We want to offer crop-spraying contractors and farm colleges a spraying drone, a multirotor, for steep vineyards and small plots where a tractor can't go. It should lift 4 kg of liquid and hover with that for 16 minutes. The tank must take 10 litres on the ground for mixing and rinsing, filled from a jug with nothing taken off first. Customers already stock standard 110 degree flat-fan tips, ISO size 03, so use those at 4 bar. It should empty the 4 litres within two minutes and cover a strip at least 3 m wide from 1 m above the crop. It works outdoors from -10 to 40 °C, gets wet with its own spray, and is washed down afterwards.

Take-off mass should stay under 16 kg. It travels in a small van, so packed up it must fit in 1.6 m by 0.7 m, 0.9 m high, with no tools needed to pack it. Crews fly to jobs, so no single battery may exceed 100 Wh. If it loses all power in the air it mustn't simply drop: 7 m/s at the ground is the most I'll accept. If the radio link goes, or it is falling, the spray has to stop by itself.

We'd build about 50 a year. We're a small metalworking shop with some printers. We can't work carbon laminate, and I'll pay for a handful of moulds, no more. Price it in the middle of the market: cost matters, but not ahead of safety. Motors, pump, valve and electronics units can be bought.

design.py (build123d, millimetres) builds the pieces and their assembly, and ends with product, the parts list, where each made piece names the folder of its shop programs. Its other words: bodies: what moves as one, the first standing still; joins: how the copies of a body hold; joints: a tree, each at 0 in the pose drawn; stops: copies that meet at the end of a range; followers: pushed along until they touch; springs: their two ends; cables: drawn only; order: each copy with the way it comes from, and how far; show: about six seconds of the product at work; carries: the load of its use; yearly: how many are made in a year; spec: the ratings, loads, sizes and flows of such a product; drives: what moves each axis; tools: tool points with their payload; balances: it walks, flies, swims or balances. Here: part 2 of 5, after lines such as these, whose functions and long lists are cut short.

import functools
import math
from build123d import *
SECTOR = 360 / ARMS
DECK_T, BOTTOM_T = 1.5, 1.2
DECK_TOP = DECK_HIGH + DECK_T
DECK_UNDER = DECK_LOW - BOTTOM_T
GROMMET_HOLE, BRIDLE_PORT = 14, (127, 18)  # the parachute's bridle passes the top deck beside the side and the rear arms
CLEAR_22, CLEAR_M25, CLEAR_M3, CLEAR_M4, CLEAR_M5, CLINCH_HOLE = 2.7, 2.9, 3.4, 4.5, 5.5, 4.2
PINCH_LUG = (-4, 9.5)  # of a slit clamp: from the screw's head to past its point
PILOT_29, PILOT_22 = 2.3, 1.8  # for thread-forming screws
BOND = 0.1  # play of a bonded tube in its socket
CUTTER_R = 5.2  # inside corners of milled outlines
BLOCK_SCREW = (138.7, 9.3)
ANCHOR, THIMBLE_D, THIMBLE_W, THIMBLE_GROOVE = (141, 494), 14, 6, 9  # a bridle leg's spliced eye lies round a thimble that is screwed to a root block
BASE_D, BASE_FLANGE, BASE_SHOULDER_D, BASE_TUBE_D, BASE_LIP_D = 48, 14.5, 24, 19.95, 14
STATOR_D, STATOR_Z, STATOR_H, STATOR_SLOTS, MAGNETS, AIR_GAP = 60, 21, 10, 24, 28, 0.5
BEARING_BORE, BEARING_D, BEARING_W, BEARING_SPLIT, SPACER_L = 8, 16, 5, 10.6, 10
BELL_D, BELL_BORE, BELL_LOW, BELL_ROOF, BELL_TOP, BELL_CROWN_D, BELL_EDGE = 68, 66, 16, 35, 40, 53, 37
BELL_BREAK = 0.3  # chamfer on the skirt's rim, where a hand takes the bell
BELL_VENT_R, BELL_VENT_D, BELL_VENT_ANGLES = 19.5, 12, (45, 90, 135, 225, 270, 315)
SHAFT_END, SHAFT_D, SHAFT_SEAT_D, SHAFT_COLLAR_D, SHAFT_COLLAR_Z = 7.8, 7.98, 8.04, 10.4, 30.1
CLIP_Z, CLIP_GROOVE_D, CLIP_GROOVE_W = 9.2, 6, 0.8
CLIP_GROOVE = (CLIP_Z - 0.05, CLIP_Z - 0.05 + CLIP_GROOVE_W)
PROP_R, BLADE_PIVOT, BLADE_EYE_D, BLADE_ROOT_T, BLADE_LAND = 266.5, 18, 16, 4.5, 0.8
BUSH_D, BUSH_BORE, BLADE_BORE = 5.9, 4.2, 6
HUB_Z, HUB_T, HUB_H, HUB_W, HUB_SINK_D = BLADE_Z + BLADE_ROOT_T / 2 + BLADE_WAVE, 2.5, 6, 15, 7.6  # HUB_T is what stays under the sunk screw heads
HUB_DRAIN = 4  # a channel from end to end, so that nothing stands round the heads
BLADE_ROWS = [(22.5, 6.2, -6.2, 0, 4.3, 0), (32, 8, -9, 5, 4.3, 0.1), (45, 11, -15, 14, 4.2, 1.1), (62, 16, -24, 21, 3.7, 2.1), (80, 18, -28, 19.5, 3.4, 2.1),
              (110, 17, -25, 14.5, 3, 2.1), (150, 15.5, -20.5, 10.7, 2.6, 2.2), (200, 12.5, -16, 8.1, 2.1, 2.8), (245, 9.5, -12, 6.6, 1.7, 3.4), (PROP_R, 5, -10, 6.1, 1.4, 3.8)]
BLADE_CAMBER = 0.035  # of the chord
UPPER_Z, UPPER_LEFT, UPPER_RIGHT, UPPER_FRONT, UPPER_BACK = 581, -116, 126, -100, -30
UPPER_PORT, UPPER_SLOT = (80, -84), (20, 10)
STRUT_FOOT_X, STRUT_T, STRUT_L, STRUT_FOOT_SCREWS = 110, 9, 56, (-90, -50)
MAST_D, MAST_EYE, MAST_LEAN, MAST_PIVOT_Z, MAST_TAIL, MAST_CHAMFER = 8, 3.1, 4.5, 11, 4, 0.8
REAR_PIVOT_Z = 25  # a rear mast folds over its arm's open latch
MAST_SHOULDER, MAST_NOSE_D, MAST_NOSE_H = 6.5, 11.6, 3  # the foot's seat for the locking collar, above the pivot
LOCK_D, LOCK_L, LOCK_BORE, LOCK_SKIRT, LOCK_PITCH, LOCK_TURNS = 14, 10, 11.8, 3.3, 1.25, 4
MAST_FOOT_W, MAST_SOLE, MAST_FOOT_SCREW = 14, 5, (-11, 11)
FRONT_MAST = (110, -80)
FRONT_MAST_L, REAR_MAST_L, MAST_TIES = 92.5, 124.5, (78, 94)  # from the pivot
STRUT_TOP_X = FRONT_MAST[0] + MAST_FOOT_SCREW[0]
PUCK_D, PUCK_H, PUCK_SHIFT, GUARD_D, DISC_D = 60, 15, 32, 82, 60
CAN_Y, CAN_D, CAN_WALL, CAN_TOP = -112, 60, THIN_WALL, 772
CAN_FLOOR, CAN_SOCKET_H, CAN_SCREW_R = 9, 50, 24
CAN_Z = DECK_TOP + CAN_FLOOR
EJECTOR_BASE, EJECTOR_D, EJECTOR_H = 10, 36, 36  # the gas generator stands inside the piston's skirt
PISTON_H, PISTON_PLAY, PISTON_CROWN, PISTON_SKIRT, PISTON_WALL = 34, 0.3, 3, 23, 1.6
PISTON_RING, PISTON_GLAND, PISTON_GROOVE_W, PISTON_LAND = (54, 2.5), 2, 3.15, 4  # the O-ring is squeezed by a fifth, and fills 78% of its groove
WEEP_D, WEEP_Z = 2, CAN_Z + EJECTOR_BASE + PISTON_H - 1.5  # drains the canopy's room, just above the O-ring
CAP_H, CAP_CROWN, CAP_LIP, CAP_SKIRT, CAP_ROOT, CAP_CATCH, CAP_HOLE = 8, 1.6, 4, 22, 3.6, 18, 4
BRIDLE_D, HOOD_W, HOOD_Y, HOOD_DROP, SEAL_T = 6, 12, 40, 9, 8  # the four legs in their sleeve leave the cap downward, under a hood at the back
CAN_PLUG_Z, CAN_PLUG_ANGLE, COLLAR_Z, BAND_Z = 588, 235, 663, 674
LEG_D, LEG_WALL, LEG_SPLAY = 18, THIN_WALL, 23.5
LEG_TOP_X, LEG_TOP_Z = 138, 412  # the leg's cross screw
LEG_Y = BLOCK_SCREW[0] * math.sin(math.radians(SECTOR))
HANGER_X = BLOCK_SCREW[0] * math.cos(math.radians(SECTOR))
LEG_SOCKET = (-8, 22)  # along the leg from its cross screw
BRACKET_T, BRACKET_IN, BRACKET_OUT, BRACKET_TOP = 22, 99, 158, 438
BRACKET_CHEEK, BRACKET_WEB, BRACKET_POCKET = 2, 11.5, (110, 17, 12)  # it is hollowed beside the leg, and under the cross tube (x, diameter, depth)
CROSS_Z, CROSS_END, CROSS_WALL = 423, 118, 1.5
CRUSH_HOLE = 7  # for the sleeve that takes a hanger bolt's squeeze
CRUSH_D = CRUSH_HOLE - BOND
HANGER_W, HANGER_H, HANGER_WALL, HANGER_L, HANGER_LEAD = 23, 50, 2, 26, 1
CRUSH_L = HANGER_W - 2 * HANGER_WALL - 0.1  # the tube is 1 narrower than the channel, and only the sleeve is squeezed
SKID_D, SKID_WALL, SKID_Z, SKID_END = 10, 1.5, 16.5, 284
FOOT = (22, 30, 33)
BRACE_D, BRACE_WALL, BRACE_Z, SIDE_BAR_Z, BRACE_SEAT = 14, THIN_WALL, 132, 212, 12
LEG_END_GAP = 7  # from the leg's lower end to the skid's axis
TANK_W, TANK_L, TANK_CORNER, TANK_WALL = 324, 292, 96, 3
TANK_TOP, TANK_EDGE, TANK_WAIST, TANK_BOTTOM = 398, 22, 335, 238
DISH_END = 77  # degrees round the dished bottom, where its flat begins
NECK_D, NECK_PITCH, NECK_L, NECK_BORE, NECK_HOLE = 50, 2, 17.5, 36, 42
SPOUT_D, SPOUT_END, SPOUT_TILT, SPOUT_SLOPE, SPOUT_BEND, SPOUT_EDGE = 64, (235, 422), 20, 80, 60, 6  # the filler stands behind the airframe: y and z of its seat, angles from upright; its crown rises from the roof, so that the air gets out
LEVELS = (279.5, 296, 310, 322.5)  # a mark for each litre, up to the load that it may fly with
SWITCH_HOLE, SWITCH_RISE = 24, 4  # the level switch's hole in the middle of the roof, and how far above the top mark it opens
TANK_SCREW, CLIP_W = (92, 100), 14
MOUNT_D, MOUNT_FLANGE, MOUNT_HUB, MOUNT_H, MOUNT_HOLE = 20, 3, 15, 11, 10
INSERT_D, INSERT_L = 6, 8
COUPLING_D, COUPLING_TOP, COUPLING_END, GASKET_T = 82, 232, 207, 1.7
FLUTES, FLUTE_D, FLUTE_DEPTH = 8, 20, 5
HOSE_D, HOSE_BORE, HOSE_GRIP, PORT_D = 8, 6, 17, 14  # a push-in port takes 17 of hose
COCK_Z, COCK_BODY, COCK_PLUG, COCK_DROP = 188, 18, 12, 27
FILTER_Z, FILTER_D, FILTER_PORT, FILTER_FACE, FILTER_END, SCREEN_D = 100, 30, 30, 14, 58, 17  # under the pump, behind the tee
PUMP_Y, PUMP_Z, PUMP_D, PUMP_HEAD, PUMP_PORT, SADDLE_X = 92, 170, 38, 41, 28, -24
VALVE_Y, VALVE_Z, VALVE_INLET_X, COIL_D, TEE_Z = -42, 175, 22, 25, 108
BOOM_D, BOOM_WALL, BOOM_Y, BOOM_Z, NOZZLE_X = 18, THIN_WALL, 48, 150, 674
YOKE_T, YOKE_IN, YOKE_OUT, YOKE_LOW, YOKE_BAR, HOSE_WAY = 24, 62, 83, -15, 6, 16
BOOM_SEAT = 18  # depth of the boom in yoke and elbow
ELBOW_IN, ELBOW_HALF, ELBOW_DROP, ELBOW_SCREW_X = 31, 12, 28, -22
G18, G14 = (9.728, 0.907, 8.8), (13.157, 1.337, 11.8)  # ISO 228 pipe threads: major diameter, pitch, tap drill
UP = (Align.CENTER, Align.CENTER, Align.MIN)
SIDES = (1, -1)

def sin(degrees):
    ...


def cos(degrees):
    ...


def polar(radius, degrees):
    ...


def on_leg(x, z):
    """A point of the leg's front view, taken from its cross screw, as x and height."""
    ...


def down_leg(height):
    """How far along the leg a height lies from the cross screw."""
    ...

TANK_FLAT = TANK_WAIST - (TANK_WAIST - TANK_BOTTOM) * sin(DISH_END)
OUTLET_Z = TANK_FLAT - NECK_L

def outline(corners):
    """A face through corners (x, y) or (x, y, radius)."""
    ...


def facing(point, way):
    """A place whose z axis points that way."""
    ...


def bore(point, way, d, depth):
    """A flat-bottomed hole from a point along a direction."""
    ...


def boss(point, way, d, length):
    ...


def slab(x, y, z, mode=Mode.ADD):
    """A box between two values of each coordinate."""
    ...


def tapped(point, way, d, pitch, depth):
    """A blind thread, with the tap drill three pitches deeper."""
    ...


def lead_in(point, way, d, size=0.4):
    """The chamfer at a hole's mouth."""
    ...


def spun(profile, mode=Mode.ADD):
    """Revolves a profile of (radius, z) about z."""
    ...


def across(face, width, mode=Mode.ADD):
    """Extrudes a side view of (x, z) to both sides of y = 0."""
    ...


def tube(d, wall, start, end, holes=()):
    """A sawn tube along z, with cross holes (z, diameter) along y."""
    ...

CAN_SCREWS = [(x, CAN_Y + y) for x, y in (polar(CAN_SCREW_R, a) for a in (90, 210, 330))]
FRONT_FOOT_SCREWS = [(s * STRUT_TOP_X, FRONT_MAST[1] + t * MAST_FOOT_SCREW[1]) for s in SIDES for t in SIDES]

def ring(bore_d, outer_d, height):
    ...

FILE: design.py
SPACER_D = 15.9


def make_bearing_spacer():
    return ring(BASE_LIP_D, SPACER_D, SPACER_L)


def make_stator():
    """A stack of insulated laminations, 0.35 thick, drawn in one; its windings are drawn as blocks"""
    with BuildPart() as stator:
        with BuildSketch(Plane.XY.offset(STATOR_Z)):
            Circle(STATOR_D / 2)
            with PolarLocations(STATOR_D / 2, STATOR_SLOTS, 180 / STATOR_SLOTS):
                Rectangle(5, 1.8, mode=Mode.SUBTRACT)
            Circle(10, mode=Mode.SUBTRACT)
        extrude(amount=STATOR_H)
        with Locations((0, 0, STATOR_Z + STATOR_H / 2)):
            with PolarLocations(23.5, STATOR_SLOTS):
                Box(7, 4.6, STATOR_H + 5)  # the coils' ends
    return stator.part


def make_magnet_ring():
    inner = STATOR_D / 2 + AIR_GAP
    with BuildPart() as rotor:
        with BuildSketch(Plane.XY.offset(STATOR_Z - 1)):
            Circle(BELL_BORE / 2 - 0.03)
            Circle(inner, mode=Mode.SUBTRACT)
            with PolarLocations(inner, MAGNETS):
                Rectangle(2.2, 1.2, mode=Mode.SUBTRACT)
        extrude(amount=STATOR_H + 2)
    return rotor.part


BELL_STEP = STATOR_Z + STATOR_H + 1  # the magnet ring stops here


def make_motor_bell():
    with BuildPart() as bell:
        spun([(BEARING_BORE / 2, BELL_ROOF), (BELL_BORE / 2 - 1, BELL_ROOF), (BELL_BORE / 2 - 1, BELL_STEP), (BELL_BORE / 2, BELL_STEP), (BELL_BORE / 2, BELL_LOW + 0.4), (BELL_BORE / 2 + 0.4, BELL_LOW),
              (BELL_D / 2 - BELL_BREAK, BELL_LOW), (BELL_D / 2, BELL_LOW + BELL_BREAK), (BELL_D / 2, BELL_EDGE), (BELL_CROWN_D / 2, BELL_TOP), (BEARING_BORE / 2, BELL_TOP)])
        for a in BELL_VENT_ANGLES:
            bore((*polar(BELL_VENT_R, a), BELL_ROOF), (0, 0, 1), BELL_VENT_D, BELL_TOP - BELL_ROOF)
        for s in SIDES:
            bore((s * BLADE_PIVOT, 0, BELL_ROOF), (0, 0, 1), 4, BELL_TOP - BELL_ROOF)
    return bell.part


SHAFT_THREAD, SHAFT_NOSE_D = 9, 7.8


def make_motor_shaft():
    r, groove = SHAFT_D / 2, CLIP_GROOVE
    with BuildPart() as shaft:
        spun([(0, SHAFT_END), (r - 0.4, SHAFT_END), (r, SHAFT_END + 0.4), (r, groove[0]), (CLIP_GROOVE_D / 2, groove[0]), (CLIP_GROOVE_D / 2, groove[1]), (r, groove[1]), (r, SHAFT_COLLAR_Z),
              (SHAFT_COLLAR_D / 2, SHAFT_COLLAR_Z), (SHAFT_COLLAR_D / 2, BELL_ROOF), (SHAFT_SEAT_D / 2, BELL_ROOF), (SHAFT_SEAT_D / 2, BELL_TOP), (SHAFT_NOSE_D / 2, BELL_TOP + 0.5),
              (SHAFT_NOSE_D / 2, HUB_Z - 0.3), (SHAFT_NOSE_D / 2 - 0.3, HUB_Z), (0, HUB_Z)])
        tapped((0, 0, HUB_Z), (0, 0, -1), 4, 0.7, SHAFT_THREAD)
    return shaft.part


# ================================================================ propeller
HUB_SCREWS = [(n * BLADE_PIVOT, 0) for n in (-1, 0, 1)]


def hub_outline():
    with BuildSketch() as plan:
        SlotCenterToCenter(2 * BLADE_PIVOT, HUB_W)
    return plan.sketch.face()


def make_hub_plate():
    with BuildPart() as plate:
        extrude(hub_outline(), HUB_H)
        for x, y in HUB_SCREWS:
            bore((x, y, 0), (0, 0, 1), CLEAR_M4, HUB_H)
            bore((x, y, HUB_T), (0, 0, 1), HUB_SINK_D, HUB_H)
        slab((-2 * BLADE_PIVOT, 2 * BLADE_PIVOT), (-HUB_DRAIN / 2, HUB_DRAIN / 2), (HUB_T, HUB_H), Mode.SUBTRACT)
    return plate.part


def make_blade_bush():
    with BuildPart() as bush:
        Cylinder(BUSH_D / 2, HUB_Z - BELL_TOP, align=UP)
        Hole(BUSH_BORE / 2)
    return bush.part


def blade_row(radius):
    """The blade's sizes at a radius, on curves through BLADE_ROWS that never overshoot them."""
    rates = [[(v - u) / (b[0] - a[0]) for u, v in zip(a, b)] for a, b in zip(BLADE_ROWS, BLADE_ROWS[1:])]
    slopes = [[1] + [0] * 5, *([2 * p * q / (p + q) if p * q > 0 else 0 for p, q in zip(a, b)] for a, b in zip(rates, rates[1:])), rates[-1]]
    k = max(n for n, row in enumerate(BLADE_ROWS[:-1]) if row[0] <= radius + 1e-9)
    step = BLADE_ROWS[k + 1][0] - BLADE_ROWS[k][0]
    t = (radius - BLADE_ROWS[k][0]) / step
    return [(1 + 2 * t) * (1 - t) ** 2 * a + t * (1 - t) ** 2 * step * p + t * t * (3 - 2 * t) * b + t * t * (t - 1) * step * q
            for a, b, p, q in zip(BLADE_ROWS[k], BLADE_ROWS[k + 1], slopes[k], slopes[k + 1])]


AEROFOIL = [(0, 0, 0), (0.08, 0.55, 0.33), (0.3, 1, 0.92), (0.65, 0.68, 0.85), (1, 0, 0)]  # shares of the chord, the thickness and the camber
BLADE_RADII = [BLADE_ROWS[0][0] + (PROP_R - BLADE_ROWS[0][0]) * n / 30 for n in range(31)]


def aerofoil(radius):
    """Rows of (y, upper z, lower z) from the leading edge back. It has a land at each edge, is hollow beneath, and becomes symmetric at the root."""
    _, lead, trail, angle, thick, rise = blade_row(radius)
    root, rows = max(0, 1 - (radius - BLADE_ROWS[0][0]) / 40) ** 2, []
    for c, t, m in AEROFOIL:
        y, fill = lead + (trail - lead) * c, (thick - BLADE_LAND) * t
        low = rise + y * math.tan(math.radians(angle)) + BLADE_CAMBER * (lead - trail) * m * (1 - root) - BLADE_LAND / 2 - (0.15 + 0.35 * root) * fill
        rows.append((y, low + BLADE_LAND + fill, low))
    return rows


def blade_section(radius):
    top, bottom = ([Vector(radius - BLADE_PIVOT, row[0], row[side]) for row in aerofoil(radius)] for side in (1, 2))
    spline = lambda points: Edge.make_spline(points, parameters=[0, 0.17, 0.42, 0.72, 1])
    return Face(Wire([spline(top), Edge.make_line(top[-1], bottom[-1]), spline(bottom), Edge.make_line(bottom[0], top[0])]))


@functools.cache
def blade(hand):
    with BuildPart() as part:
        loft([blade_section(radius) for radius in BLADE_RADII])
        Cylinder(BLADE_EYE_D / 2, BLADE_ROOT_T)
        Hole(BLADE_BORE / 2)
        if hand < 0:
            mirror(about=Plane.XZ, mode=Mode.REPLACE)
    return part.part


def make_blade_ccw():
    return blade(1)


def make_blade_cw():
    return blade(-1)


# ================================================================ upper deck, masts, canister
def make_upper_deck():
    with BuildPart() as deck:
        with BuildSketch():
            add(outline([(UPPER_LEFT, UPPER_FRONT, 4), (UPPER_RIGHT, UPPER_FRONT, 4), (UPPER_RIGHT, UPPER_BACK, 4), (UPPER_LEFT, UPPER_BACK, 4)]))
            with Locations((0, CAN_Y)):
                Circle(CAN_D / 2 + 0.5, mode=Mode.SUBTRACT)
            with Locations((-58, -53), (0, -53)):
                RectangleRounded(44, 26, 8, mode=Mode.SUBTRACT)
            with Locations([(s * UPPER_PORT[0], UPPER_PORT[1]) for s in SIDES]):  # for the antenna leads
                SlotOverall(*UPPER_SLOT, mode=Mode.SUBTRACT)
            with Locations(FRONT_FOOT_SCREWS):
                Circle(CLEAR_M3 / 2, mode=Mode.SUBTRACT)
        extrude(amount=DECK_T)
    return deck.part


def make_edge_trim():
    """On the upper deck's rear edge, which a bridle leg may brush in a slanting pull"""
    with BuildPart() as trim:
        extrude(Plane.YZ.offset(UPPER_LEFT + 4) * outline([(-2.5, -1.2), (2, -1.2, 1.9), (2, DECK_T + 1.2, 1.9), (-2.5, DECK_T + 1.2)]), UPPER_RIGHT - UPPER_LEFT - 8, dir=(1, 0, 0))
        slab((UPPER_LEFT, UPPER_RIGHT), (-3, 0), (0, DECK_T), Mode.SUBTRACT)
    return trim.part


STRUT_Y = sum(STRUT_FOOT_SCREWS) / 2


def make_right_strut():
    height, lean = UPPER_Z - DECK_TOP, STRUT_TOP_X - STRUT_FOOT_X
    with BuildPart() as part:
        across(outline([(-STRUT_T / 2, 0), (STRUT_T / 2, 0), (lean + STRUT_T / 2, height), (lean - STRUT_T / 2, height)]), STRUT_L)
        extrude(Plane.YZ * outline([(-15, 6, 2), (15, 6, 2), (15, 32, 6), (0, 48, 2), (-15, 32, 6)]), 3 * STRUT_T, both=True, mode=Mode.SUBTRACT)
        for y in STRUT_FOOT_SCREWS:
            bore((0, y - STRUT_Y, 0), (0, 0, 1), PILOT_29, 9.5)
        for t in SIDES:
            bore((lean, FRONT_MAST[1] + t * MAST_FOOT_SCREW[1] - STRUT_Y, height), (0, 0, -1), PILOT_29, 10)
    return part.part


def make_left_strut():
    with BuildPart() as part:
        add(make_right_strut())
        mirror(about=Plane.YZ, mode=Mode.REPLACE)
    return part.part


def mast_clevis(pivot):
    """A clevis: the mast stands against its back and folds onto its floor, toward +x. The locking collar screws down over its round nose."""
    shoulder = lambda x: pivot + (MAST_SHOULDER - x * sin(MAST_LEAN)) / cos(MAST_LEAN)
    with BuildPart() as foot:
        across(outline([(-7.5, 0), (7, 0), (7, shoulder(7)), (-7.5, shoulder(-7.5))]), MAST_FOOT_W)
        boss((0, 0, pivot), (sin(MAST_LEAN), 0, cos(MAST_LEAN)), MAST_NOSE_D, MAST_SHOULDER + MAST_NOSE_H)
        x, y = MAST_FOOT_SCREW
        extrude(outline([(x - 4, -y - 4, 3), (-5, -y - 4, 3), (-5, y + 4, 3), (x - 4, y + 4, 3)]), MAST_SOLE)
        with BuildSketch(Plane.XZ):
            with Locations(Location((0, pivot), -MAST_LEAN)):
                Circle(6)
                with Locations((-MAST_D / 2, -MAST_D / 2)):
                    Rectangle(30, 30, align=(Align.MIN, Align.MIN))
        extrude(amount=MAST_D / 2 + 0.03, both=True, mode=Mode.SUBTRACT)
        bore((0, -MAST_FOOT_W, pivot), (0, 1, 0), 3.2, 2 * MAST_FOOT_W)
        for t in SIDES:
            bore((x, t * y, 0), (0, 0, 1), CLEAR_M3, MAST_SOLE)
    return foot.part


def make_mast_foot():
    return mast_clevis(MAST_PIVOT_Z)


def make_rear_mast_foot():
    return mast_clevis(REAR_PIVOT_Z)


def mast_rod(length):
    """Threaded M8 from its tail, for the locking collar."""
    with BuildPart() as rod:
        spun([(0, -MAST_TAIL), (MAST_D / 2 - MAST_CHAMFER, -MAST_TAIL), (MAST_D / 2, MAST_CHAMFER - MAST_TAIL), (MAST_D / 2, length), (0, length)])
        bore((0, -MAST_D, 0), (0, 1, 0), MAST_EYE, 2 * MAST_D)
    return rod.part


def make_front_mast():
    return mast_rod(FRONT_MAST_L)


def make_rear_mast():
    return mast_rod(REAR_MAST_L)


def make_mast_collar():
    """Knurled; four turns back, its skirt is off the foot's nose and the mast can fold."""
    with BuildPart() as collar:
        Cylinder(LOCK_D / 2, LOCK_L, align=UP)
        Hole(MAST_D / 2)
        bore((0, 0, 0), (0, 0, 1), LOCK_BORE, LOCK_SKIRT)
    return collar.part


MAST_WAY = (-sin(MAST_LEAN), 0, -cos(MAST_LEAN))  # down the mast, seen from its head
HEAD_T = 2.5


def mast_socket():
    boss((0, 0, 1), MAST_WAY, MAST_D + 4, 11)
    bore((0, 0, 0), MAST_WAY, MAST_D + 2 * BOND, 12)


def make_puck_mount():
    """Carries a satellite puck beside the mast, inside a guard ring."""
    with BuildPart() as mount:
        with BuildSketch():
            with Locations((PUCK_SHIFT, 0)):
                Circle(GUARD_D / 2)
                Circle(GUARD_D / 2 - 3, mode=Mode.SUBTRACT)
                Circle(PUCK_D / 2 - 2)
                with PolarLocations(0, 2, 45, 180):
                    Rectangle(GUARD_D - 3, 4)
            with Locations((0, 0)):
                Rectangle(14, 14)
        extrude(amount=HEAD_T)
        for x in ((5, PUCK_SHIFT - 4), (PUCK_SHIFT + 1, PUCK_SHIFT + 24)):
            slab(x, (-5, 5), (-10, 0))
        mast_socket()
    return mount.part


def make_satellite_puck():
    with BuildPart() as puck:
        spun([(0, 0), (PUCK_D / 2, 0, 1), (PUCK_D / 2, PUCK_H - 2, 6), (0.5 * PUCK_D / 2, PUCK_H), (0, PUCK_H)])
    return puck.part


def make_antenna_disc():
    with BuildPart() as disc:
        Cylinder(DISC_D / 2, HEAD_T, align=UP)
        bore((-21, 0, 0), (0, 0, 1), 8, HEAD_T)  # for the antenna's lead
        mast_socket()
    return disc.part


def make_canister():
    with BuildPart() as can:
        add(tube(CAN_D, CAN_WALL, CAN_Z, CAN_TOP))
        bore((-CAN_D, 0, CAN_TOP - CAP_CATCH), (1, 0, 0), CAP_HOLE, 2 * CAN_D)
        bore((0, 0, WEEP_Z), (0, 1, 0), WEEP_D, CAN_D)
        lead_in((0, 0, CAN_Z), (0, 0, 1), CAN_BORE)  # the piston goes in here
    return can.part


SOCKET_PINCH = (CAN_D / 2 + 6, CAN_SOCKET_H - 6)  # y and z of the screw


def make_canister_socket():
    """Pinches the canister, which comes out whole to be repacked."""
    r, (pinch_y, pinch_z) = CAN_D / 2 + BOND, SOCKET_PINCH
    with BuildPart() as socket:
        spun([(0, 0), (r + 2, 0), (r + 2, CAN_SOCKET_H), (r + 0.5, CAN_SOCKET_H), (r, CAN_SOCKET_H - 1), (r, CAN_FLOOR), (r - 3, CAN_FLOOR), (r - 3, 2), (0, 2)])
        for x, y in CAN_SCREWS:
            boss((x, y - CAN_Y, 0), (0, 0, 1), 8, CAN_FLOOR)
            bore((x, y - CAN_Y, 0), (0, 0, 1), PILOT_29, CAN_FLOOR)
        lug = [(r + 0.5, pinch_z - 14), (pinch_y + 4, pinch_z - 4), (pinch_y + 4, pinch_z + 4), (r + 0.5, pinch_z + 4)]
        extrude(Plane.YZ.offset(PINCH_LUG[0]) * outline(lug), PINCH_LUG[1] - PINCH_LUG[0], dir=(1, 0, 0))
        slab((-0.8, 0.8), (r - 1, CAN_D), (CAN_FLOOR + 3, CAN_SOCKET_H), Mode.SUBTRACT)
        bore((0, pinch_y, pinch_z), (-1, 0, 0), CLEAR_M3, 5)
        bore((0, pinch_y, pinch_z), (1, 0, 0), PILOT_29, PINCH_LUG[1])
        bore((*polar(r - 5, CAN_PLUG_ANGLE), 5), (*polar(1, CAN_PLUG_ANGLE), 0), 6.6, 8)  # drain, and way for the ejector's lead
    return socket.part


CAN_BORE = CAN_D - 2 * CAN_WALL


def make_canister_cap():
    """Shut on top, with a drip lip over the tube's rim. Two tongues of its skirt snap into the tube; the ejector pushes them out."""
    r, lip, roof, wall = CAN_BORE / 2 - 0.2, CAN_D / 2 + 0.2, CAP_H - CAP_CROWN, 1.6
    with BuildPart() as cap:
        spun([(0, CAP_H), (lip + 0.4, CAP_H), (lip + 1, CAP_H - 0.6), (lip + 1, -CAP_LIP), (lip, -CAP_LIP), (lip, 0), (r, 0), (r, 1 - CAP_SKIRT), (r - 0.5, -CAP_SKIRT), (r - 1.4, -CAP_SKIRT),
              (r - CAP_ROOT, 0), (r - CAP_ROOT, roof), (0, roof)])
        slab((-HOOD_W / 2 - wall, HOOD_W / 2 + wall), (lip, HOOD_Y + wall), (-HOOD_DROP, CAP_H))
        slab((-HOOD_W / 2 - wall, HOOD_W / 2 + wall), (r - 2, lip), (0, CAP_H))
        slab((-HOOD_W / 2, HOOD_W / 2), (r - 8, HOOD_Y), (-CAP_SKIRT, roof), Mode.SUBTRACT)
        for s in SIDES:
            slab((-lip + 1, lip - 1), (s * 5, s * 6.2), (-CAP_SKIRT, 0), Mode.SUBTRACT)
            with Locations(facing((s * (r - 0.4), 0, -CAP_CATCH), (s, 0, 0))):
                Cone(CAP_HOLE / 2 + 0.2, CAP_HOLE / 2 - 0.8, 1.2, align=UP)
    return cap.part


BRIDLE_OUT = CAN_D / 2 + BRIDLE_D / 2 + 1.5  # where the bridle leaves the hood


def make_hood_seal():
    """Shuts the hood's mouth round the bridle, and is pressed against the tube"""
    with BuildPart() as seal:
        slab((-HOOD_W / 2, HOOD_W / 2), (CAN_D / 2 - 3, HOOD_Y), (0, SEAL_T))
        bore((0, 0, 0), (0, 0, 1), CAN_D, SEAL_T)
        bore((0, BRIDLE_OUT, 0), (0, 0, 1), BRIDLE_D, SEAL_T)
    return seal.part


def make_ejector():
    with BuildPart() as ejector:
        spun([(0, 0), (CAN_BORE / 2 - 0.1, 0), (CAN_BORE / 2 - 0.1, EJECTOR_BASE), (EJECTOR_D / 2, EJECTOR_BASE), (EJECTOR_D / 2, EJECTOR_H, 3), (0, EJECTOR_H)])
    return ejector.part


def make_ejector_plug():
    """Sticks on the outside of the canister, whose axis lies along y under it."""
    with BuildPart() as plug:
        with BuildSketch(Plane.XY.offset(-1)):
            RegularPolygon(5, 6, major_radius=False)
        extrude(amount=9)
        bore((0, -10, -CAN_D / 2), (0, 1, 0), CAN_D, 20)
    return plug.part


PISTON_D, PISTON_ROOT_D = CAN_BORE - 2 * PISTON_PLAY, CAN_BORE - 2 * PISTON_GLAND
PISTON_BORES = (PISTON_D - 2 * PISTON_WALL, PISTON_ROOT_D - 4)
PISTON_GROOVE = (PISTON_H - PISTON_LAND - PISTON_GROOVE_W, PISTON_H - PISTON_LAND)


def make_piston():
    """Its skirt points to the gas; crown and O-ring keep the gas off the canopy, and damp off the generator"""
    r, root, roof = PISTON_D / 2, PISTON_ROOT_D / 2, PISTON_H - PISTON_CROWN
    (skirt, belt), (low, high) = (d / 2 for d in PISTON_BORES), PISTON_GROOVE
    with BuildPart() as piston:
        spun([(skirt, 0), (r - 0.5, 0), (r, 0.5), (r, low), (root, low), (root, high), (r, high), (r, PISTON_H - 0.5), (r - 0.5, PISTON_H), (0, PISTON_H),
              (0, roof), (belt, roof), (belt, PISTON_SKIRT), (skirt, PISTON_SKIRT)])
    return piston.part


PISTON_Z = CAN_Z + EJECTOR_BASE
CANOPY_Z = PISTON_Z + PISTON_H


def make_canopy():
    """530 cm3, pressed in at 0.55 g to each."""
    r, skirt, top = CAN_BORE / 2, CAN_TOP - CAP_SKIRT - 0.5, CAN_TOP + CAP_H - CAP_CROWN
    with BuildPart() as pack:
        spun([(0, CANOPY_Z), (r - 0.4, CANOPY_Z, 3), (r - 0.4, skirt), (r - 2.2, skirt), (r - CAP_ROOT - 2, top, 3), (0, top)])
    return pack.part


def make_thimble():
    with BuildPart() as thimble:
        spun([(CLEAR_M5 / 2, 0), (THIMBLE_D / 2, 0), (THIMBLE_D / 2, 1.2, 0.5), (THIMBLE_GROOVE / 2, 1.5, 1.4), (THIMBLE_GROOVE / 2, THIMBLE_W - 1.5, 1.4), (THIMBLE_D / 2, THIMBLE_W - 1.2, 0.5),
              (THIMBLE_D / 2, THIMBLE_W), (CLEAR_M5 / 2, THIMBLE_W)])
    return thimble.part


def make_fairlead():
    """Its flange lies under the top deck; both mouths are fully rounded"""
    r, way = GROMMET_HOLE / 2 - 0.05, 3
    with BuildPart() as bush:
        spun([(way, -2.5, 3), (r + 1.4, -2.5), (r + 1.4, 0), (r, 0), (r, DECK_T + 3, 0.7), (way, DECK_T + 3, 3)])
    return bush.part


COLLAR_SCREW_X, BRIDLE_CLIP_Y = CAN_D / 2 + 6, CAN_D / 2 + 5.5


def make_bridle_collar():
    with BuildPart() as collar:
        Cylinder(CAN_D / 2 + 2, 9)
        slab((CAN_D / 2, COLLAR_SCREW_X + 4), PINCH_LUG, (-4.5, 4.5))
        slab((-4.6, 4.6), (CAN_D / 2, BRIDLE_CLIP_Y + 4), (-4.5, 4.5))  # an open clip: the opening canopy pulls the bridle out of it, so the canister bears none of that load
        Hole(CAN_D / 2 + BOND / 2)
        bore((0, BRIDLE_CLIP_Y, -5), (0, 0, 1), BRIDLE_D + 0.4, 10)
        slab((-2.2, 2.2), (BRIDLE_CLIP_Y, CAN_D), (-5, 5), Mode.SUBTRACT)
        slab((0, CAN_D), (-0.8, 0.8), (-5, 5), Mode.SUBTRACT)
        bore((COLLAR_SCREW_X, 0, 0), (0, -1, 0), CLEAR_M3, 5)
        bore((COLLAR_SCREW_X, 0, 0), (0, 1, 0), PILOT_29, PINCH_LUG[1])
    return collar.part


def make_band_clamp():
    with BuildPart() as band:
        Cylinder(CAN_D / 2 + 0.7, 6)
        slab((-8, 8), (CAN_D / 2 - 1, CAN_D / 2 + 6), (-3, 3))
        Hole(CAN_D / 2)
    return band.part


# ================================================================ landing frame
HANGER_HOLES = [(s * BLOCK_SCREW[1] * sin(SECTOR), t * BLOCK_SCREW[1] * cos(SECTOR)) for s in SIDES for t in SIDES]


def hanger_section():
    """Corners as (y, z); the lips lead the cross tube in."""
    outer, inner = HANGER_W / 2, HANGER_W / 2 - HANGER_WALL
    half = [(outer, 0), (outer, -HANGER_H), (inner + HANGER_LEAD, -HANGER_H), (inner, 2 * HANGER_LEAD - HANGER_H), (inner, -HANGER_WALL)]
    return half + [(-y, z) for y, z in reversed(half)]


def make_hanger():
    """A length of channel under a root block; it takes the block's two screws at any of the four corners."""
    with BuildPart() as hanger:
        extrude(Plane.YZ * outline(hanger_section()), HANGER_L / 2, both=True)
        for x, y in HANGER_HOLES:
            bore((x, y, 0), (0, 0, -1), CLEAR_M3, HANGER_WALL)
        bore((0, -HANGER_W, CROSS_Z - DECK_UNDER), (0, 1, 0), CLEAR_M4, 2 * HANGER_W)
    return hanger.part


def make_cross_tube():
    return tube(LEG_D, CROSS_WALL, -CROSS_END, CROSS_END, [(s * HANGER_X, CRUSH_HOLE) for s in SIDES])


def make_hanger_sleeve():
    return ring(CLEAR_M4, CRUSH_D, CRUSH_L)


BRACKET_HEEL, BRACKET_CHIN = on_leg(-12.5, LEG_SOCKET[0]), on_leg(13, LEG_SOCKET[0])


def bracket_outline():
    return outline([(BRACKET_IN, BRACKET_HEEL[1], 2), BRACKET_HEEL, (*BRACKET_CHIN, 1), (BRACKET_OUT, BRACKET_TOP, 1), (BRACKET_IN, BRACKET_TOP, 1)])


LEG_WAY = (-sin(LEG_SPLAY), 0, cos(LEG_SPLAY))
LEG_MOUTH = (on_leg(0, LEG_SOCKET[0])[0], 0, on_leg(0, LEG_SOCKET[0])[1])


def make_leg_bracket():
    with BuildPart() as bracket:
        across(bracket_outline(), BRACKET_T)
        bore(LEG_MOUTH, LEG_WAY, LEG_D + BOND, LEG_SOCKET[1] - LEG_SOCKET[0])
        lead_in(LEG_MOUTH, LEG_WAY, LEG_D + BOND)
        bore((BRACKET_IN, 0, CROSS_Z), (1, 0, 0), LEG_D + BOND, CROSS_END - BRACKET_IN)
        lead_in((BRACKET_IN, 0, CROSS_Z), (1, 0, 0), LEG_D + BOND)
        bore((LEG_TOP_X, -BRACKET_T, LEG_TOP_Z), (0, 1, 0), CLEAR_M4, 2 * BRACKET_T)
        across(outline([on_leg(x, z) for x, z in ((BRACKET_WEB, -20), (40, -20), (40, 40), (BRACKET_WEB, 40))]), BRACKET_T - 2 * BRACKET_CHEEK, Mode.SUBTRACT)
        bore((BRACKET_POCKET[0], 0, BRACKET_HEEL[1]), (0, 0, 1), *BRACKET_POCKET[1:])
    return bracket.part


LEG_END = down_leg(SKID_Z) + LEG_END_GAP
BRACE_END = LEG_Y - BRACE_SEAT


def make_leg():
    return tube(LEG_D, LEG_WALL, LEG_END, LEG_SOCKET[1], [(0, CLEAR_M4)])


def make_brace():
    return tube(BRACE_D, BRACE_WALL, -BRACE_END, BRACE_END)


def make_skid():
    return tube(SKID_D, SKID_WALL, -SKID_END, SKID_END)


TEE_SCREW = (PINCH_LUG[0], -LEG_D / 2 - 6)


def make_brace_tee():
    """Pinched on the leg; the brace is bonded into its branch."""
    with BuildPart() as tee:
        Cylinder(LEG_D / 2 + 2.5, 26)
        boss((0, 0, 0), (0, 1, 0), BRACE_D + 5, BRACE_SEAT + 18)
        slab(PINCH_LUG, (TEE_SCREW[1] - 4, -LEG_D / 2 + 3), (-13, 5))
        Hole((LEG_D + BOND) / 2)
        bore((0, BRACE_SEAT, 0), (0, 1, 0), BRACE_D + 2 * BOND, 18)
        slab((-0.8, 0.8), (-30, 0), (-13, 13), Mode.SUBTRACT)
        bore((0, TEE_SCREW[1], 0), (-1, 0, 0), CLEAR_M3, 5)
        bore((0, TEE_SCREW[1], 0), (1, 0, 0), PILOT_29, PINCH_LUG[1])
    return tee.part


SKID_TEE_H, SKID_TEE_SCREW = 46, 38

def make_skid_tee():
    """Bonded on the skid and pinched on the leg, so that either can be renewed."""
    with BuildPart() as tee:
        spun([(0, -2), (SKID_D / 2 + 2, -2), (LEG_D / 2 + 3.5, LEG_END_GAP), (LEG_D / 2 + 3.5, SKID_TEE_H, 1.5), (0, SKID_TEE_H)])
        boss((0, -19, 0), (0, 1, 0), SKID_D + 8, 38)
        slab(PINCH_LUG, (TEE_SCREW[1] - 4, -LEG_D / 2 + 3), (SKID_TEE_SCREW - 5, SKID_TEE_SCREW + 5))
        bore((0, 0, LEG_END_GAP), (0, 0, 1), LEG_D + BOND, SKID_TEE_H)
        lead_in((0, 0, SKID_TEE_H), (0, 0, -1), LEG_D + BOND, 0.6)
        bore((0, -19, 0), (0, 1, 0), SKID_D + 2 * BOND, 38)
        slab((-0.8, 0.8), (-30, 0), (SKID_TEE_SCREW - 16, SKID_TEE_H), Mode.SUBTRACT)
        bore((0, TEE_SCREW[1], SKID_TEE_SCREW), (-1, 0, 0), CLEAR_M3, 5)
        bore((0, TEE_SCREW[1], SKID_TEE_SCREW), (1, 0, 0), PILOT_29, PINCH_LUG[1])
    return tee.part


FOOT_WEB, FOOT_RECESS = 4, 4


def make_foot():
    """Its bore ends at y = 0; the screw comes from +y."""
    front = FOOT_WEB + FOOT_RECESS
    with BuildPart() as foot:
        slab((-FOOT[0] / 2, FOOT[0] / 2), (front - FOOT[1], front), (-SKID_Z, FOOT[2] - SKID_Z))
        fillet(foot.edges().filter_by(Axis.Y), 2.5)
        bore((0, 0, 0), (0, -1, 0), SKID_D + 2 * BOND, FOOT[1])
        lead_in((0, front - FOOT[1], 0), (0, 1, 0), SKID_D + 2 * BOND, 0.6)
        bore((0, 0, 0), (0, 1, 0), CLEAR_M4, front)
        bore((0, FOOT_WEB, 0), (0, 1, 0), 7.6, FOOT_RECESS)
    return foot.part


# ================================================================ tank
def tank_section(z, inset):
    """The tank's plan at a height: a rounded rectangle that shrinks through the dished bottom."""
    waist, low = TANK_WAIST, TANK_BOTTOM + inset
    share = min(1, 1 - ((waist - z) / (waist - low)) ** 2) ** 0.56 if z < waist else 1
    with BuildSketch(Plane.XY.offset(z)) as section:
        w, l = (TANK_W - 2 * inset) * share, (TANK_L - 2 * inset) * share
        RectangleRounded(w, l, (TANK_CORNER - inset) * share + (1 - share) * 0.8 * (l / 2 - (TANK_CORNER - inset) * share))
    return section.sketch.face()


def spout_path():
    """The spout's middle as (y, z): from inside the tank, the start, middle and end of its bend, and its seat."""
    along = lambda start, length, tilt: (start[0] + length * sin(tilt), start[1] + length * cos(tilt))
    last = along(SPOUT_END, -10, SPOUT_TILT)
    centre = along(last, SPOUT_BEND, SPOUT_TILT - 90)
    first, middle = (along(centre, SPOUT_BEND, tilt + 90) for tilt in (SPOUT_SLOPE, (SPOUT_SLOPE + SPOUT_TILT) / 2))
    return along(first, -110, SPOUT_SLOPE), first, middle, last, SPOUT_END


SPOUT_SEAT, SPOUT_WAY = Vector(0, *SPOUT_END), Vector(0, sin(SPOUT_TILT), cos(SPOUT_TILT))


def spout(inset):
    root, first, middle, last, _ = (Vector(0, *p) for p in spout_path())
    with BuildPart() as pipe:
        with BuildLine() as path:
            Line(root, first)
            ThreePointArc(first, middle, last)
            Line(last, SPOUT_SEAT - SPOUT_WAY * inset)
        with BuildSketch(Plane(root, x_dir=(1, 0, 0), z_dir=first - root)):
            Circle(SPOUT_D / 2 - inset)
        sweep(path=path.wire())
        fillet(pipe.faces().filter_by(GeomType.PLANE).sort_by(Axis.Z)[-1].edges(), SPOUT_EDGE - inset)
    return pipe.part


@functools.cache
def tank_body(inset=0):
    """The tank's skin, or with the wall as inset, the room inside it."""
    low = TANK_BOTTOM + inset
    with BuildPart() as body:
        with BuildSketch(Plane.XY.offset(TANK_WAIST)):
            RectangleRounded(TANK_W - 2 * inset, TANK_L - 2 * inset, TANK_CORNER - inset)
        extrude(amount=TANK_TOP - inset - TANK_WAIST)
        fillet(body.faces().sort_by(Axis.Z)[-1].edges(), TANK_EDGE - inset)
        loft([tank_section(TANK_WAIST - (TANK_WAIST - low) * sin(DISH_END * n / 7), inset) for n in range(8)])
        add(spout(inset))
        fillet(body.edges(Select.NEW), SPOUT_EDGE + inset)
        for z in LEVELS * (not inset):
            slab((0, SPOUT_D / 2 + (28 if z == LEVELS[-1] else 14)), (TANK_L / 4, tank_section(z, 0).bounding_box().max.Y + 0.7), (z, z + 8))
    return body.part


TANK_SCREWS = [(s * TANK_SCREW[0], t * TANK_SCREW[1]) for t in SIDES for s in SIDES]


def make_tank():
    with BuildPart() as tank:
        add(tank_body())
        add(tank_body(TANK_WALL), mode=Mode.SUBTRACT)
        bore((0, 0, TANK_FLAT), (0, 0, 1), NECK_HOLE, 2 * TANK_WALL)
        bore(SPOUT_SEAT, -SPOUT_WAY, NECK_HOLE, 2 * TANK_WALL)
        bore((0, 0, TANK_TOP), (0, 0, -1), SWITCH_HOLE, 2 * TANK_WALL)
        for x, y in TANK_SCREWS:
            bore((x, y, TANK_TOP), (0, 0, -1), MOUNT_HOLE, 2 * TANK_WALL)
    return tank.part


NECK_SPIGOT = NECK_HOLE - 0.4
NECK_SKIN = [(NECK_D / 2 - 1.2, 0), (NECK_D / 2, 1.2), (NECK_D / 2, NECK_L), (NECK_SPIGOT / 2, NECK_L), (NECK_SPIGOT / 2, NECK_L + TANK_WALL - 0.5), (NECK_SPIGOT / 2 - 0.5, NECK_L + TANK_WALL)]


def make_tank_neck():
    """Threaded M50 x 2 from z = 0; its shoulder is spin-welded to the tank."""
    with BuildPart() as neck:
        spun([(NECK_BORE / 2, 0), *NECK_SKIN, (NECK_BORE / 2, NECK_L + TANK_WALL)])
    return neck.part


def make_filler_cap():
    with BuildPart() as cap:
        spun([(0, 3), (NECK_D / 2 + 3, 3, 1.5), (NECK_D / 2 + 3, -13), (NECK_D / 2, -13), (NECK_D / 2, 0), (0, 0)])
        with Locations((0, 0, -6)):
            with PolarLocations(NECK_D / 2 + 3, 12):
                Box(2, 3, 14)
    return cap.part


MOUNT_SPIGOT, MOUNT_DEPTH = MOUNT_HOLE - 0.4, INSERT_L + 1.5
MOUNT_SKIN = [(MOUNT_HUB / 2, MOUNT_FLANGE + 2), (MOUNT_D / 2, MOUNT_FLANGE)]


def make_tank_mount():
    """Its flange is spin-welded on the tank's roof; the hole for its insert is blind, so that nothing seeps up the thread."""
    with BuildPart() as mount:
        spun([(0, -TANK_WALL), (MOUNT_SPIGOT / 2, -TANK_WALL), (MOUNT_SPIGOT / 2, 0), (MOUNT_D / 2, 0), *reversed(MOUNT_SKIN), (MOUNT_HUB / 2, MOUNT_H), (0, MOUNT_H)])
        bore((0, 0, MOUNT_H), (0, 0, -1), INSERT_D, MOUNT_DEPTH)
    return mount.part


def make_level_switch():
    """Hangs in a grommet in the tank's roof; its float is drawn in one with it, where it opens the switch"""
    r, low, level = SWITCH_HOLE / 2 - 1.8, -TANK_WALL - 1.5, LEVELS[-1] + SWITCH_RISE - TANK_TOP
    with BuildPart() as switch:
        spun([(0, 5), (r + 2, 5), (r + 2, 1.5), (r, 1.5), (r, low), (4, low), (4, level + 9), (9, level + 9), (9, level - 9), (4, level - 9), (4, level - 12), (0, level - 12)])
    return switch.part


CLIP_FOOT = 6


def make_tank_clip():
    """Bonded on a cross tube (along x), against the leg's bracket; its foot reaches toward +y"""
    low, reach, r = TANK_TOP + MOUNT_H - CROSS_Z, LEG_Y - TANK_SCREW[1], HANGER_W / 2 - 0.2
    with BuildPart() as clip:
        boss((-CLIP_W / 2, 0, 0), (1, 0, 0), 2 * r, CLIP_W)
        extrude(Plane.YZ * outline([(-6, 0), (-6, low, 3), (reach + 7, low), (reach + 7, low + CLIP_FOOT, 1), (r + 1, low + CLIP_FOOT, 2), (r - 0.5, 0)]), CLIP_W / 2, both=True)
        bore((-CLIP_W / 2, 0, 0), (1, 0, 0), LEG_D + 2 * BOND, CLIP_W)
        bore((0, reach, low), (0, 0, 1), CLEAR_M5, CLIP_FOOT)
    return clip.part


COUPLING_FLOOR = round(OUTLET_Z - GASKET_T, 1)
COUPLING_SKIN = [(10, COUPLING_END), (11, COUPLING_END + 3.5), (28, COUPLING_END + 10.5), (COUPLING_D / 2 - 3, COUPLING_TOP - 9.5), (COUPLING_D / 2, COUPLING_TOP - 7), (COUPLING_D / 2, COUPLING_TOP - 1.5),
                 (COUPLING_D / 2 - 1.5, COUPLING_TOP)]
COUPLING_RELIEF = (NECK_D + 1, 4.15)
FLUTE_R = (COUPLING_D + FLUTE_D) / 2 - FLUTE_DEPTH


def make_outlet_coupling():
    """Unscrews by its fluted rim, with the cock in it, when the empty tank is rinsed."""
    relief_d, relief_w = COUPLING_RELIEF
    with BuildPart() as coupling:
        spun([(G14[0] / 2, COUPLING_END), *COUPLING_SKIN, (NECK_D / 2, COUPLING_TOP), (NECK_D / 2, COUPLING_FLOOR + relief_w), (relief_d / 2, COUPLING_FLOOR + relief_w), (relief_d / 2, COUPLING_FLOOR),
              (G14[0] / 2, COUPLING_FLOOR)])
        for n in range(FLUTES):
            bore((*polar(FLUTE_R, 360 * n / FLUTES), COUPLING_END), (0, 0, 1), FLUTE_D, COUPLING_TOP - COUPLING_END)
    return coupling.part


COCK_SEAT, COCK_THREAD, COCK_LEVER = COUPLING_END - COCK_Z, 9, 8


def make_cock_body():
    """Shuts the tank while the filter is cleaned; with the hose pulled off the filter, it drains it."""
    h = COCK_BODY / 2
    with BuildPart() as body:
        Box(COCK_BODY, COCK_BODY, COCK_BODY)
        spun([(0, -COCK_DROP), (PORT_D / 2, -COCK_DROP), (PORT_D / 2, COCK_SEAT - 2.5), (8.5, COCK_SEAT - 2.5), (8.5, COCK_SEAT), (G14[0] / 2, COCK_SEAT), (G14[0] / 2, COCK_SEAT + COCK_THREAD), (0, COCK_SEAT + COCK_THREAD)])
        for y, z in (((-h, -COCK_LEVER / 2), (-h, -6.5)), ((6.5, h), (COCK_LEVER / 2, h))):  # the lever's stops
            slab((-h - 3, -h), y, z)
        Hole(HOSE_BORE / 2)
        bore((-h, 0, 0), (1, 0, 0), COCK_PLUG + 0.06, COCK_BODY)
        bore((0, 0, -COCK_DROP), (0, 0, 1), HOSE_D, HOSE_GRIP)
    return body.part


def make_cock_plug():
    """Open, as drawn, when its lever points down."""
    h = COCK_BODY / 2 + 0.1
    with BuildPart() as plug:
        boss((-h - 3.5, 0, 0), (1, 0, 0), COCK_PLUG, 2 * h + 3.5)
        boss((h, 0, 0), (1, 0, 0), COCK_PLUG + 2, 1)
        Hole(HOSE_BORE / 2)
        slab((-h - 3.5, -h), (-COCK_LEVER / 2, COCK_LEVER / 2), (-22, 0))
    return plug.part


def make_filter_head():
    """The liquid comes in along y and leaves upward, by a stem that plugs into the pump"""
    stem = PUMP_Z - PUMP_PORT - FILTER_Z
    with BuildPart() as head:
        boss((0, -12, 0), (0, 1, 0), FILTER_D, FILTER_FACE + 12)
        boss((0, 0, 0), (0, -1, 0), PORT_D, FILTER_PORT)
        boss((0, 0, 0), (0, 0, 1), PORT_D, stem - 4)
        boss((0, 0, 0), (0, 0, 1), HOSE_D, stem + HOSE_GRIP)
        bore((0, -4, 0), (0, 1, 0), FILTER_D - 4, FILTER_FACE + 4)
        boss((0, -4, 0), (0, 1, 0), SCREEN_D, FILTER_FACE + 4)
        bore((0, -FILTER_PORT, 0), (0, 1, 0), HOSE_D, HOSE_GRIP)
        bore((0, -FILTER_PORT, 0), (0, 1, 0), HOSE_BORE, FILTER_PORT + FILTER_FACE)
        bore((0, 0, SCREEN_D / 2 + 1), (0, 0, 1), HOSE_BORE, 2 * stem)
    return head.part


def make_filter_bowl():
    """Unscrews by hand toward the tail, and holds 20 mL"""
    r = FILTER_D / 2
    with BuildPart() as bowl:
        spun([(r + BOND, FILTER_FACE - 6), (r + 2, FILTER_FACE - 6), (r + 2, FILTER_FACE + 2), (r, FILTER_FACE + 4), (r, FILTER_END, 3), (0, FILTER_END), (0, FILTER_END - 2), (r - 2, FILTER_END - 2, 1),
              (r - 2, FILTER_FACE), (r + BOND, FILTER_FACE)])
    return bowl.part


def make_filter_screen():
    """Its mesh is drawn as windows"""
    with BuildPart() as screen:
        add(tube(SCREEN_D, 1, FILTER_FACE, FILTER_END - 2))
        for n in range(4):
            bore((*polar(-SCREEN_D, 90 * n), FILTER_FACE + 7.5 + 9 * n), (*polar(1, 90 * n), 0), 8, 2 * SCREEN_D)
    return screen.part


# ================================================================ pump, valve, boom
VALVE_HALF, VALVE_PORT = 12, 21
TEE_ARM, TEE_STEM = 27, 28


def make_pump():
    """Its inside is the seller's; the passage from the inlet below to the outlet in front is drawn straight through"""
    with BuildPart() as pump:
        with BuildSketch(Plane.YZ.offset(-14)):
            RectangleRounded(PUMP_HEAD, PUMP_HEAD, 6)
        extrude(amount=32)
        with BuildSketch(Plane.YZ.offset(18)):  # the bypass valve and the pressure switch
            RectangleRounded(28, PUMP_HEAD, 3)
        extrude(amount=13)
        boss((31, 0, 0), (1, 0, 0), 8, 2)  # the screw that sets the bypass
        boss((-14, 0, 0), (-1, 0, 0), PUMP_D, 46)
        for way, passage in ((Vector(0, 0, -1), HOSE_BORE), (Vector(0, -1, 0), HOSE_BORE - 0.5)):
            boss(way * 10, way, PORT_D, PUMP_PORT - 10)
            bore(way * (-HOSE_BORE / 2), way, passage, PUMP_PORT)
            bore(way * PUMP_PORT, -way, HOSE_D, HOSE_GRIP)
    return pump.part


def make_solenoid_valve():
    """Shut without power; its passage is drawn open"""
    with BuildPart() as valve:
        slab((-VALVE_HALF, VALVE_INLET_X + 9), (-VALVE_HALF, VALVE_HALF), (-13, 13))
        fillet(valve.edges().filter_by(Axis.X), 3)
        boss((-VALVE_HALF, 0, 0), (-1, 0, 0), COIL_D, 32)
        for start, way in ((Vector(VALVE_INLET_X, 0, 0), Vector(0, 1, 0)), (Vector(), Vector(0, 0, -1))):
            boss(start, way, PORT_D, VALVE_PORT)
            bore(start - way * (HOSE_BORE / 2), way, HOSE_BORE, VALVE_PORT)
            bore(start + way * VALVE_PORT, -way, HOSE_D, HOSE_GRIP)
        bore((0, 0, 0), (1, 0, 0), HOSE_BORE - 0.5, VALVE_INLET_X)
    return valve.part


def make_hose_tee():
    with BuildPart() as tee:
        for way, length in (((1, 0, 0), TEE_ARM), ((-1, 0, 0), TEE_ARM), ((0, 0, 1), TEE_STEM)):
            boss((0, 0, 0), way, 15 if way[0] else 14.5, length - 3)
            boss((0, 0, 0), way, 12, length)
        across(outline([(-17, 4), (17, 4), (0, 21)]), 3)
        for way, length in (((1, 0, 0), TEE_ARM), ((-1, 0, 0), TEE_ARM), ((0, 0, 1), TEE_STEM)):
            bore((0, 0, 0), way, HOSE_BORE if way[0] else HOSE_BORE - 0.5, length)
            bore(Vector(way) * (length - HOSE_GRIP), way, HOSE_D, HOSE_GRIP)
    return tee.part


FITTING_L, FITTING_THREAD = 21, 5.5
YOKE_FRONT = BOOM_Y - YOKE_T / 2


def make_hose_fitting():
    """Round, to lie inside the boom's end; a key turns it by its bore"""
    with BuildPart() as fitting:
        boss((0, 0, 0), (0, 0, 1), 13, FITTING_L)
        boss((0, 0, 0), (0, 0, -1), G18[0], FITTING_THREAD)
        with BuildSketch():
            RegularPolygon(HOSE_BORE / 2, 6, major_radius=False)
        extrude(amount=FITTING_L, both=True, mode=Mode.SUBTRACT)
        bore((0, 0, FITTING_L), (0, 0, -1), HOSE_D, HOSE_GRIP)
    return fitting.part


def make_link_hose(length):
    return tube(HOSE_D, (HOSE_D - HOSE_BORE) / 2, 0, length)


def laid_hose(path):
    with BuildPart() as hose:
        with BuildSketch(Plane(path @ 0, z_dir=path % 0)):
            Circle(HOSE_D / 2)
            Circle(HOSE_BORE / 2, mode=Mode.SUBTRACT)
        sweep(path=path)
    return hose.part


SUCTION_BEND, BOOM_BEND = 35, 32


def make_suction_hose():
    """From the cock, under the yoke and into the filter: slack enough for tank and boom to lie and move as they will"""
    with BuildLine(Plane.YZ) as path:
        FilletPolyline((0, COCK_Z - COCK_DROP + HOSE_GRIP), (0, FILTER_Z), (PUMP_Y - FILTER_PORT + HOSE_GRIP, FILTER_Z), radius=SUCTION_BEND)
    return laid_hose(path.wire())


def make_valve_hose():
    """From the pump, over the yoke and past the cock to the valve"""
    start, end, ahead = Vector(0, PUMP_Y - PUMP_PORT, PUMP_Z), Vector(VALVE_INLET_X, VALVE_Y + VALVE_PORT, VALVE_Z), Vector(0, -1, 0)
    with BuildLine() as path:
        Line(start - ahead * HOSE_GRIP, start + ahead)
        Bezier(start + ahead, start + ahead * 25, end - ahead * 45, end - ahead * 18)
        Line(end - ahead * 18, end + ahead * HOSE_GRIP)
    return laid_hose(path.wire())


def loop_hose(side):
    """From the tee, out and up, back to the yoke, and inside the boom to its elbow: one length, so that no metal is wetted."""
    start, turn, entry = Vector(side * TEE_ARM, VALVE_Y, TEE_Z), Vector(side * 42, BOOM_Y - BOOM_BEND, BOOM_Z), Vector(side * (42 + BOOM_BEND), BOOM_Y, BOOM_Z)
    out, back = Vector(side, 0, 0), Vector(0, 1, 0)
    with BuildLine() as path:
        Line(start - out * HOSE_GRIP, start + out)
        Bezier(start + out, start + out * 11, (side * 82, VALVE_Y - 8, TEE_Z - 2), (side * 76, VALVE_Y + 32, BOOM_Z + 18), turn - back * 32, turn)
        TangentArc(turn, entry, tangent=back)
        Line(entry, (side * (BOOM_END - FITTING_L + HOSE_GRIP), BOOM_Y, BOOM_Z))
    return laid_hose(path.wire())


def yoke_outline():
    top, bar = BOOM_D / 2 + 4, YOKE_LOW + YOKE_BAR
    half = [(YOKE_OUT, YOKE_LOW, 2), (YOKE_OUT, top, 2), (YOKE_IN, top, 2), (YOKE_IN, bar, CUTTER_R)]
    return outline(half + [(-x, z, r) for x, z, r in reversed(half)])


SADDLE_SCREWS = [(SADDLE_X, BOOM_Y + t * 6) for t in SIDES]
HOSE_WAY_L = YOKE_OUT - YOKE_IN + CUTTER_R


def make_boom_yoke():
    """Joins the two halves of the boom. A hose passes into each, and rain runs out beside it."""
    with BuildPart() as yoke:
        across(yoke_outline(), YOKE_T)
        for s in SIDES:
            bore((s * YOKE_OUT, 0, 0), (-s, 0, 0), BOOM_D + BOND, BOOM_SEAT)
            lead_in((s * YOKE_OUT, 0, 0), (-s, 0, 0), BOOM_D + BOND)
            bore((s * YOKE_OUT, 0, 0), (-s, 0, 0), HOSE_WAY, HOSE_WAY_L)
        for x, y in SADDLE_SCREWS:
            bore((x, y - BOOM_Y, YOKE_LOW), (0, 0, 1), 3, YOKE_BAR)
    return yoke.part


SADDLE_LOW = BOOM_Z + YOKE_LOW + YOKE_BAR
SADDLE_FOOT, SADDLE_PINCH, COIL_PINCH = 10, PUMP_Z + PUMP_D / 2 + 7, VALVE_Y - COIL_D / 2 - 6.5


def make_pump_saddle():
    """Two pinched rings, for the pump's motor behind the boom and the valve's coil before it, on a foot that is screwed to the yoke."""
    back, front, top = BOOM_Y + YOKE_T / 2 + 2, YOKE_FRONT - 2, SADDLE_LOW + SADDLE_FOOT
    beam = [(VALVE_Y + 4, VALVE_Z - 12), (front, SADDLE_LOW, 10), (back, SADDLE_LOW, 10), (PUMP_Y, PUMP_Z - 21), (PUMP_Y - 20, PUMP_Z), (back + 1, top, 3), (front, top, 10), (VALVE_Y + 10, VALVE_Z + 4)]
    with BuildPart() as saddle:
        extrude(Plane.YZ * outline(beam), 7, both=True)
        boss((-7, PUMP_Y, PUMP_Z), (1, 0, 0), PUMP_D + 8, 14)
        boss((-7, VALVE_Y, VALVE_Z), (1, 0, 0), COIL_D + 6, 14)
        slab((-7, 7), [PUMP_Y - v for v in PINCH_LUG], (PUMP_Z, SADDLE_PINCH + 4))
        slab((-7, 7), (COIL_PINCH - 4, VALVE_Y), [VALVE_Z - v for v in PINCH_LUG])
        bore((-7, PUMP_Y, PUMP_Z), (1, 0, 0), PUMP_D + BOND, 14)
        slab((-7, 7), (PUMP_Y - 0.8, PUMP_Y + 0.8), (PUMP_Z, SADDLE_PINCH + 4), Mode.SUBTRACT)
        bore((0, PUMP_Y, SADDLE_PINCH), (0, 1, 0), CLEAR_M3, 5)
        bore((0, PUMP_Y, SADDLE_PINCH), (0, -1, 0), PILOT_29, PINCH_LUG[1])
        bore((-7, VALVE_Y, VALVE_Z), (1, 0, 0), COIL_D + BOND, 14)
        slab((-7, 7), (COIL_PINCH - 4, VALVE_Y), (VALVE_Z - 0.8, VALVE_Z + 0.8), Mode.SUBTRACT)
        bore((0, COIL_PINCH, VALVE_Z), (0, 0, 1), CLEAR_M3, 5)
        bore((0, COIL_PINCH, VALVE_Z), (0, 0, -1), PILOT_29, PINCH_LUG[1])
        for _, y in SADDLE_SCREWS:
            bore((0, y, SADDLE_LOW), (0, 0, 1), CLEAR_M3, SADDLE_FOOT)
    return saddle.part


BOOM_START, BOOM_END = YOKE_OUT - BOOM_SEAT, NOZZLE_X - ELBOW_IN + BOOM_SEAT


def make_boom_half():
    """A hose runs inside it; the points of the elbow's two screws stand in its holes"""
    return tube(BOOM_D, BOOM_WALL, BOOM_START, BOOM_END, [(NOZZLE_X + ELBOW_SCREW_X, CLEAR_M25)])


BOOM_CLAMP = (-42, 14)  # along the boom, from the brace
BOOM_PINCH, BOOM_EAR, BOOM_SPLIT = [(-18, s * (BOOM_D / 2 + 6)) for s in SIDES], 5, 0.5


def boom_shell(ears):
    boss((BOOM_CLAMP[0], 0, 0), (1, 0, 0), BOOM_D + 6, BOOM_CLAMP[1] - BOOM_CLAMP[0])
    (x, y), _ = BOOM_PINCH
    slab((x - 6, x + 6), (-y - 4, y + 4), ears)


def make_boom_clamp():
    """Bonded on a brace (along y, below); the boom (along x) lies in it under a cap, and so comes off whole."""
    drop = BRACE_Z - BOOM_Z
    with BuildPart() as clamp:
        boom_shell((-9, 0))
        boss((0, -12, drop), (0, 1, 0), BRACE_D + 6, 24)
        across(outline([(BOOM_CLAMP[0] + 6, -8), (-4, drop - 8), (9, drop), (BOOM_CLAMP[1], -8)]), 12)
        bore((BOOM_CLAMP[0], 0, 0), (1, 0, 0), BOOM_D, 60)
        bore((0, -12, drop), (0, 1, 0), BRACE_D + 2 * BOND, 24)
        slab(BOOM_CLAMP, (-30, 30), (-BOOM_SPLIT, 30), Mode.SUBTRACT)
        for x, y in BOOM_PINCH:
            bore((x, y, 0), (0, 0, -1), PILOT_29, 9)
    return clamp.part


def make_boom_cap():
    with BuildPart() as cap:
        boom_shell((0, BOOM_EAR))
        bore((BOOM_CLAMP[0], 0, 0), (1, 0, 0), BOOM_D, 60)
        slab(BOOM_CLAMP, (-30, 30), (-30, BOOM_SPLIT), Mode.SUBTRACT)
        for x, y in BOOM_PINCH:
            bore((x, y, 0), (0, 0, 1), CLEAR_M3, BOOM_EAR)
    return cap.part


def elbow_outline():
    h = ELBOW_HALF
    return outline([(-ELBOW_IN, -h, 1), (-h - 8, -h, CUTTER_R), (-h, -h - 8, CUTTER_R), (-h, -ELBOW_DROP, 1), (h, -ELBOW_DROP, 1), (h, h, 3), (-ELBOW_IN, h, 1)])


NOZZLE_THREAD, PORT_THREAD, ELBOW_BORE = 11, 7, ELBOW_DROP + 5
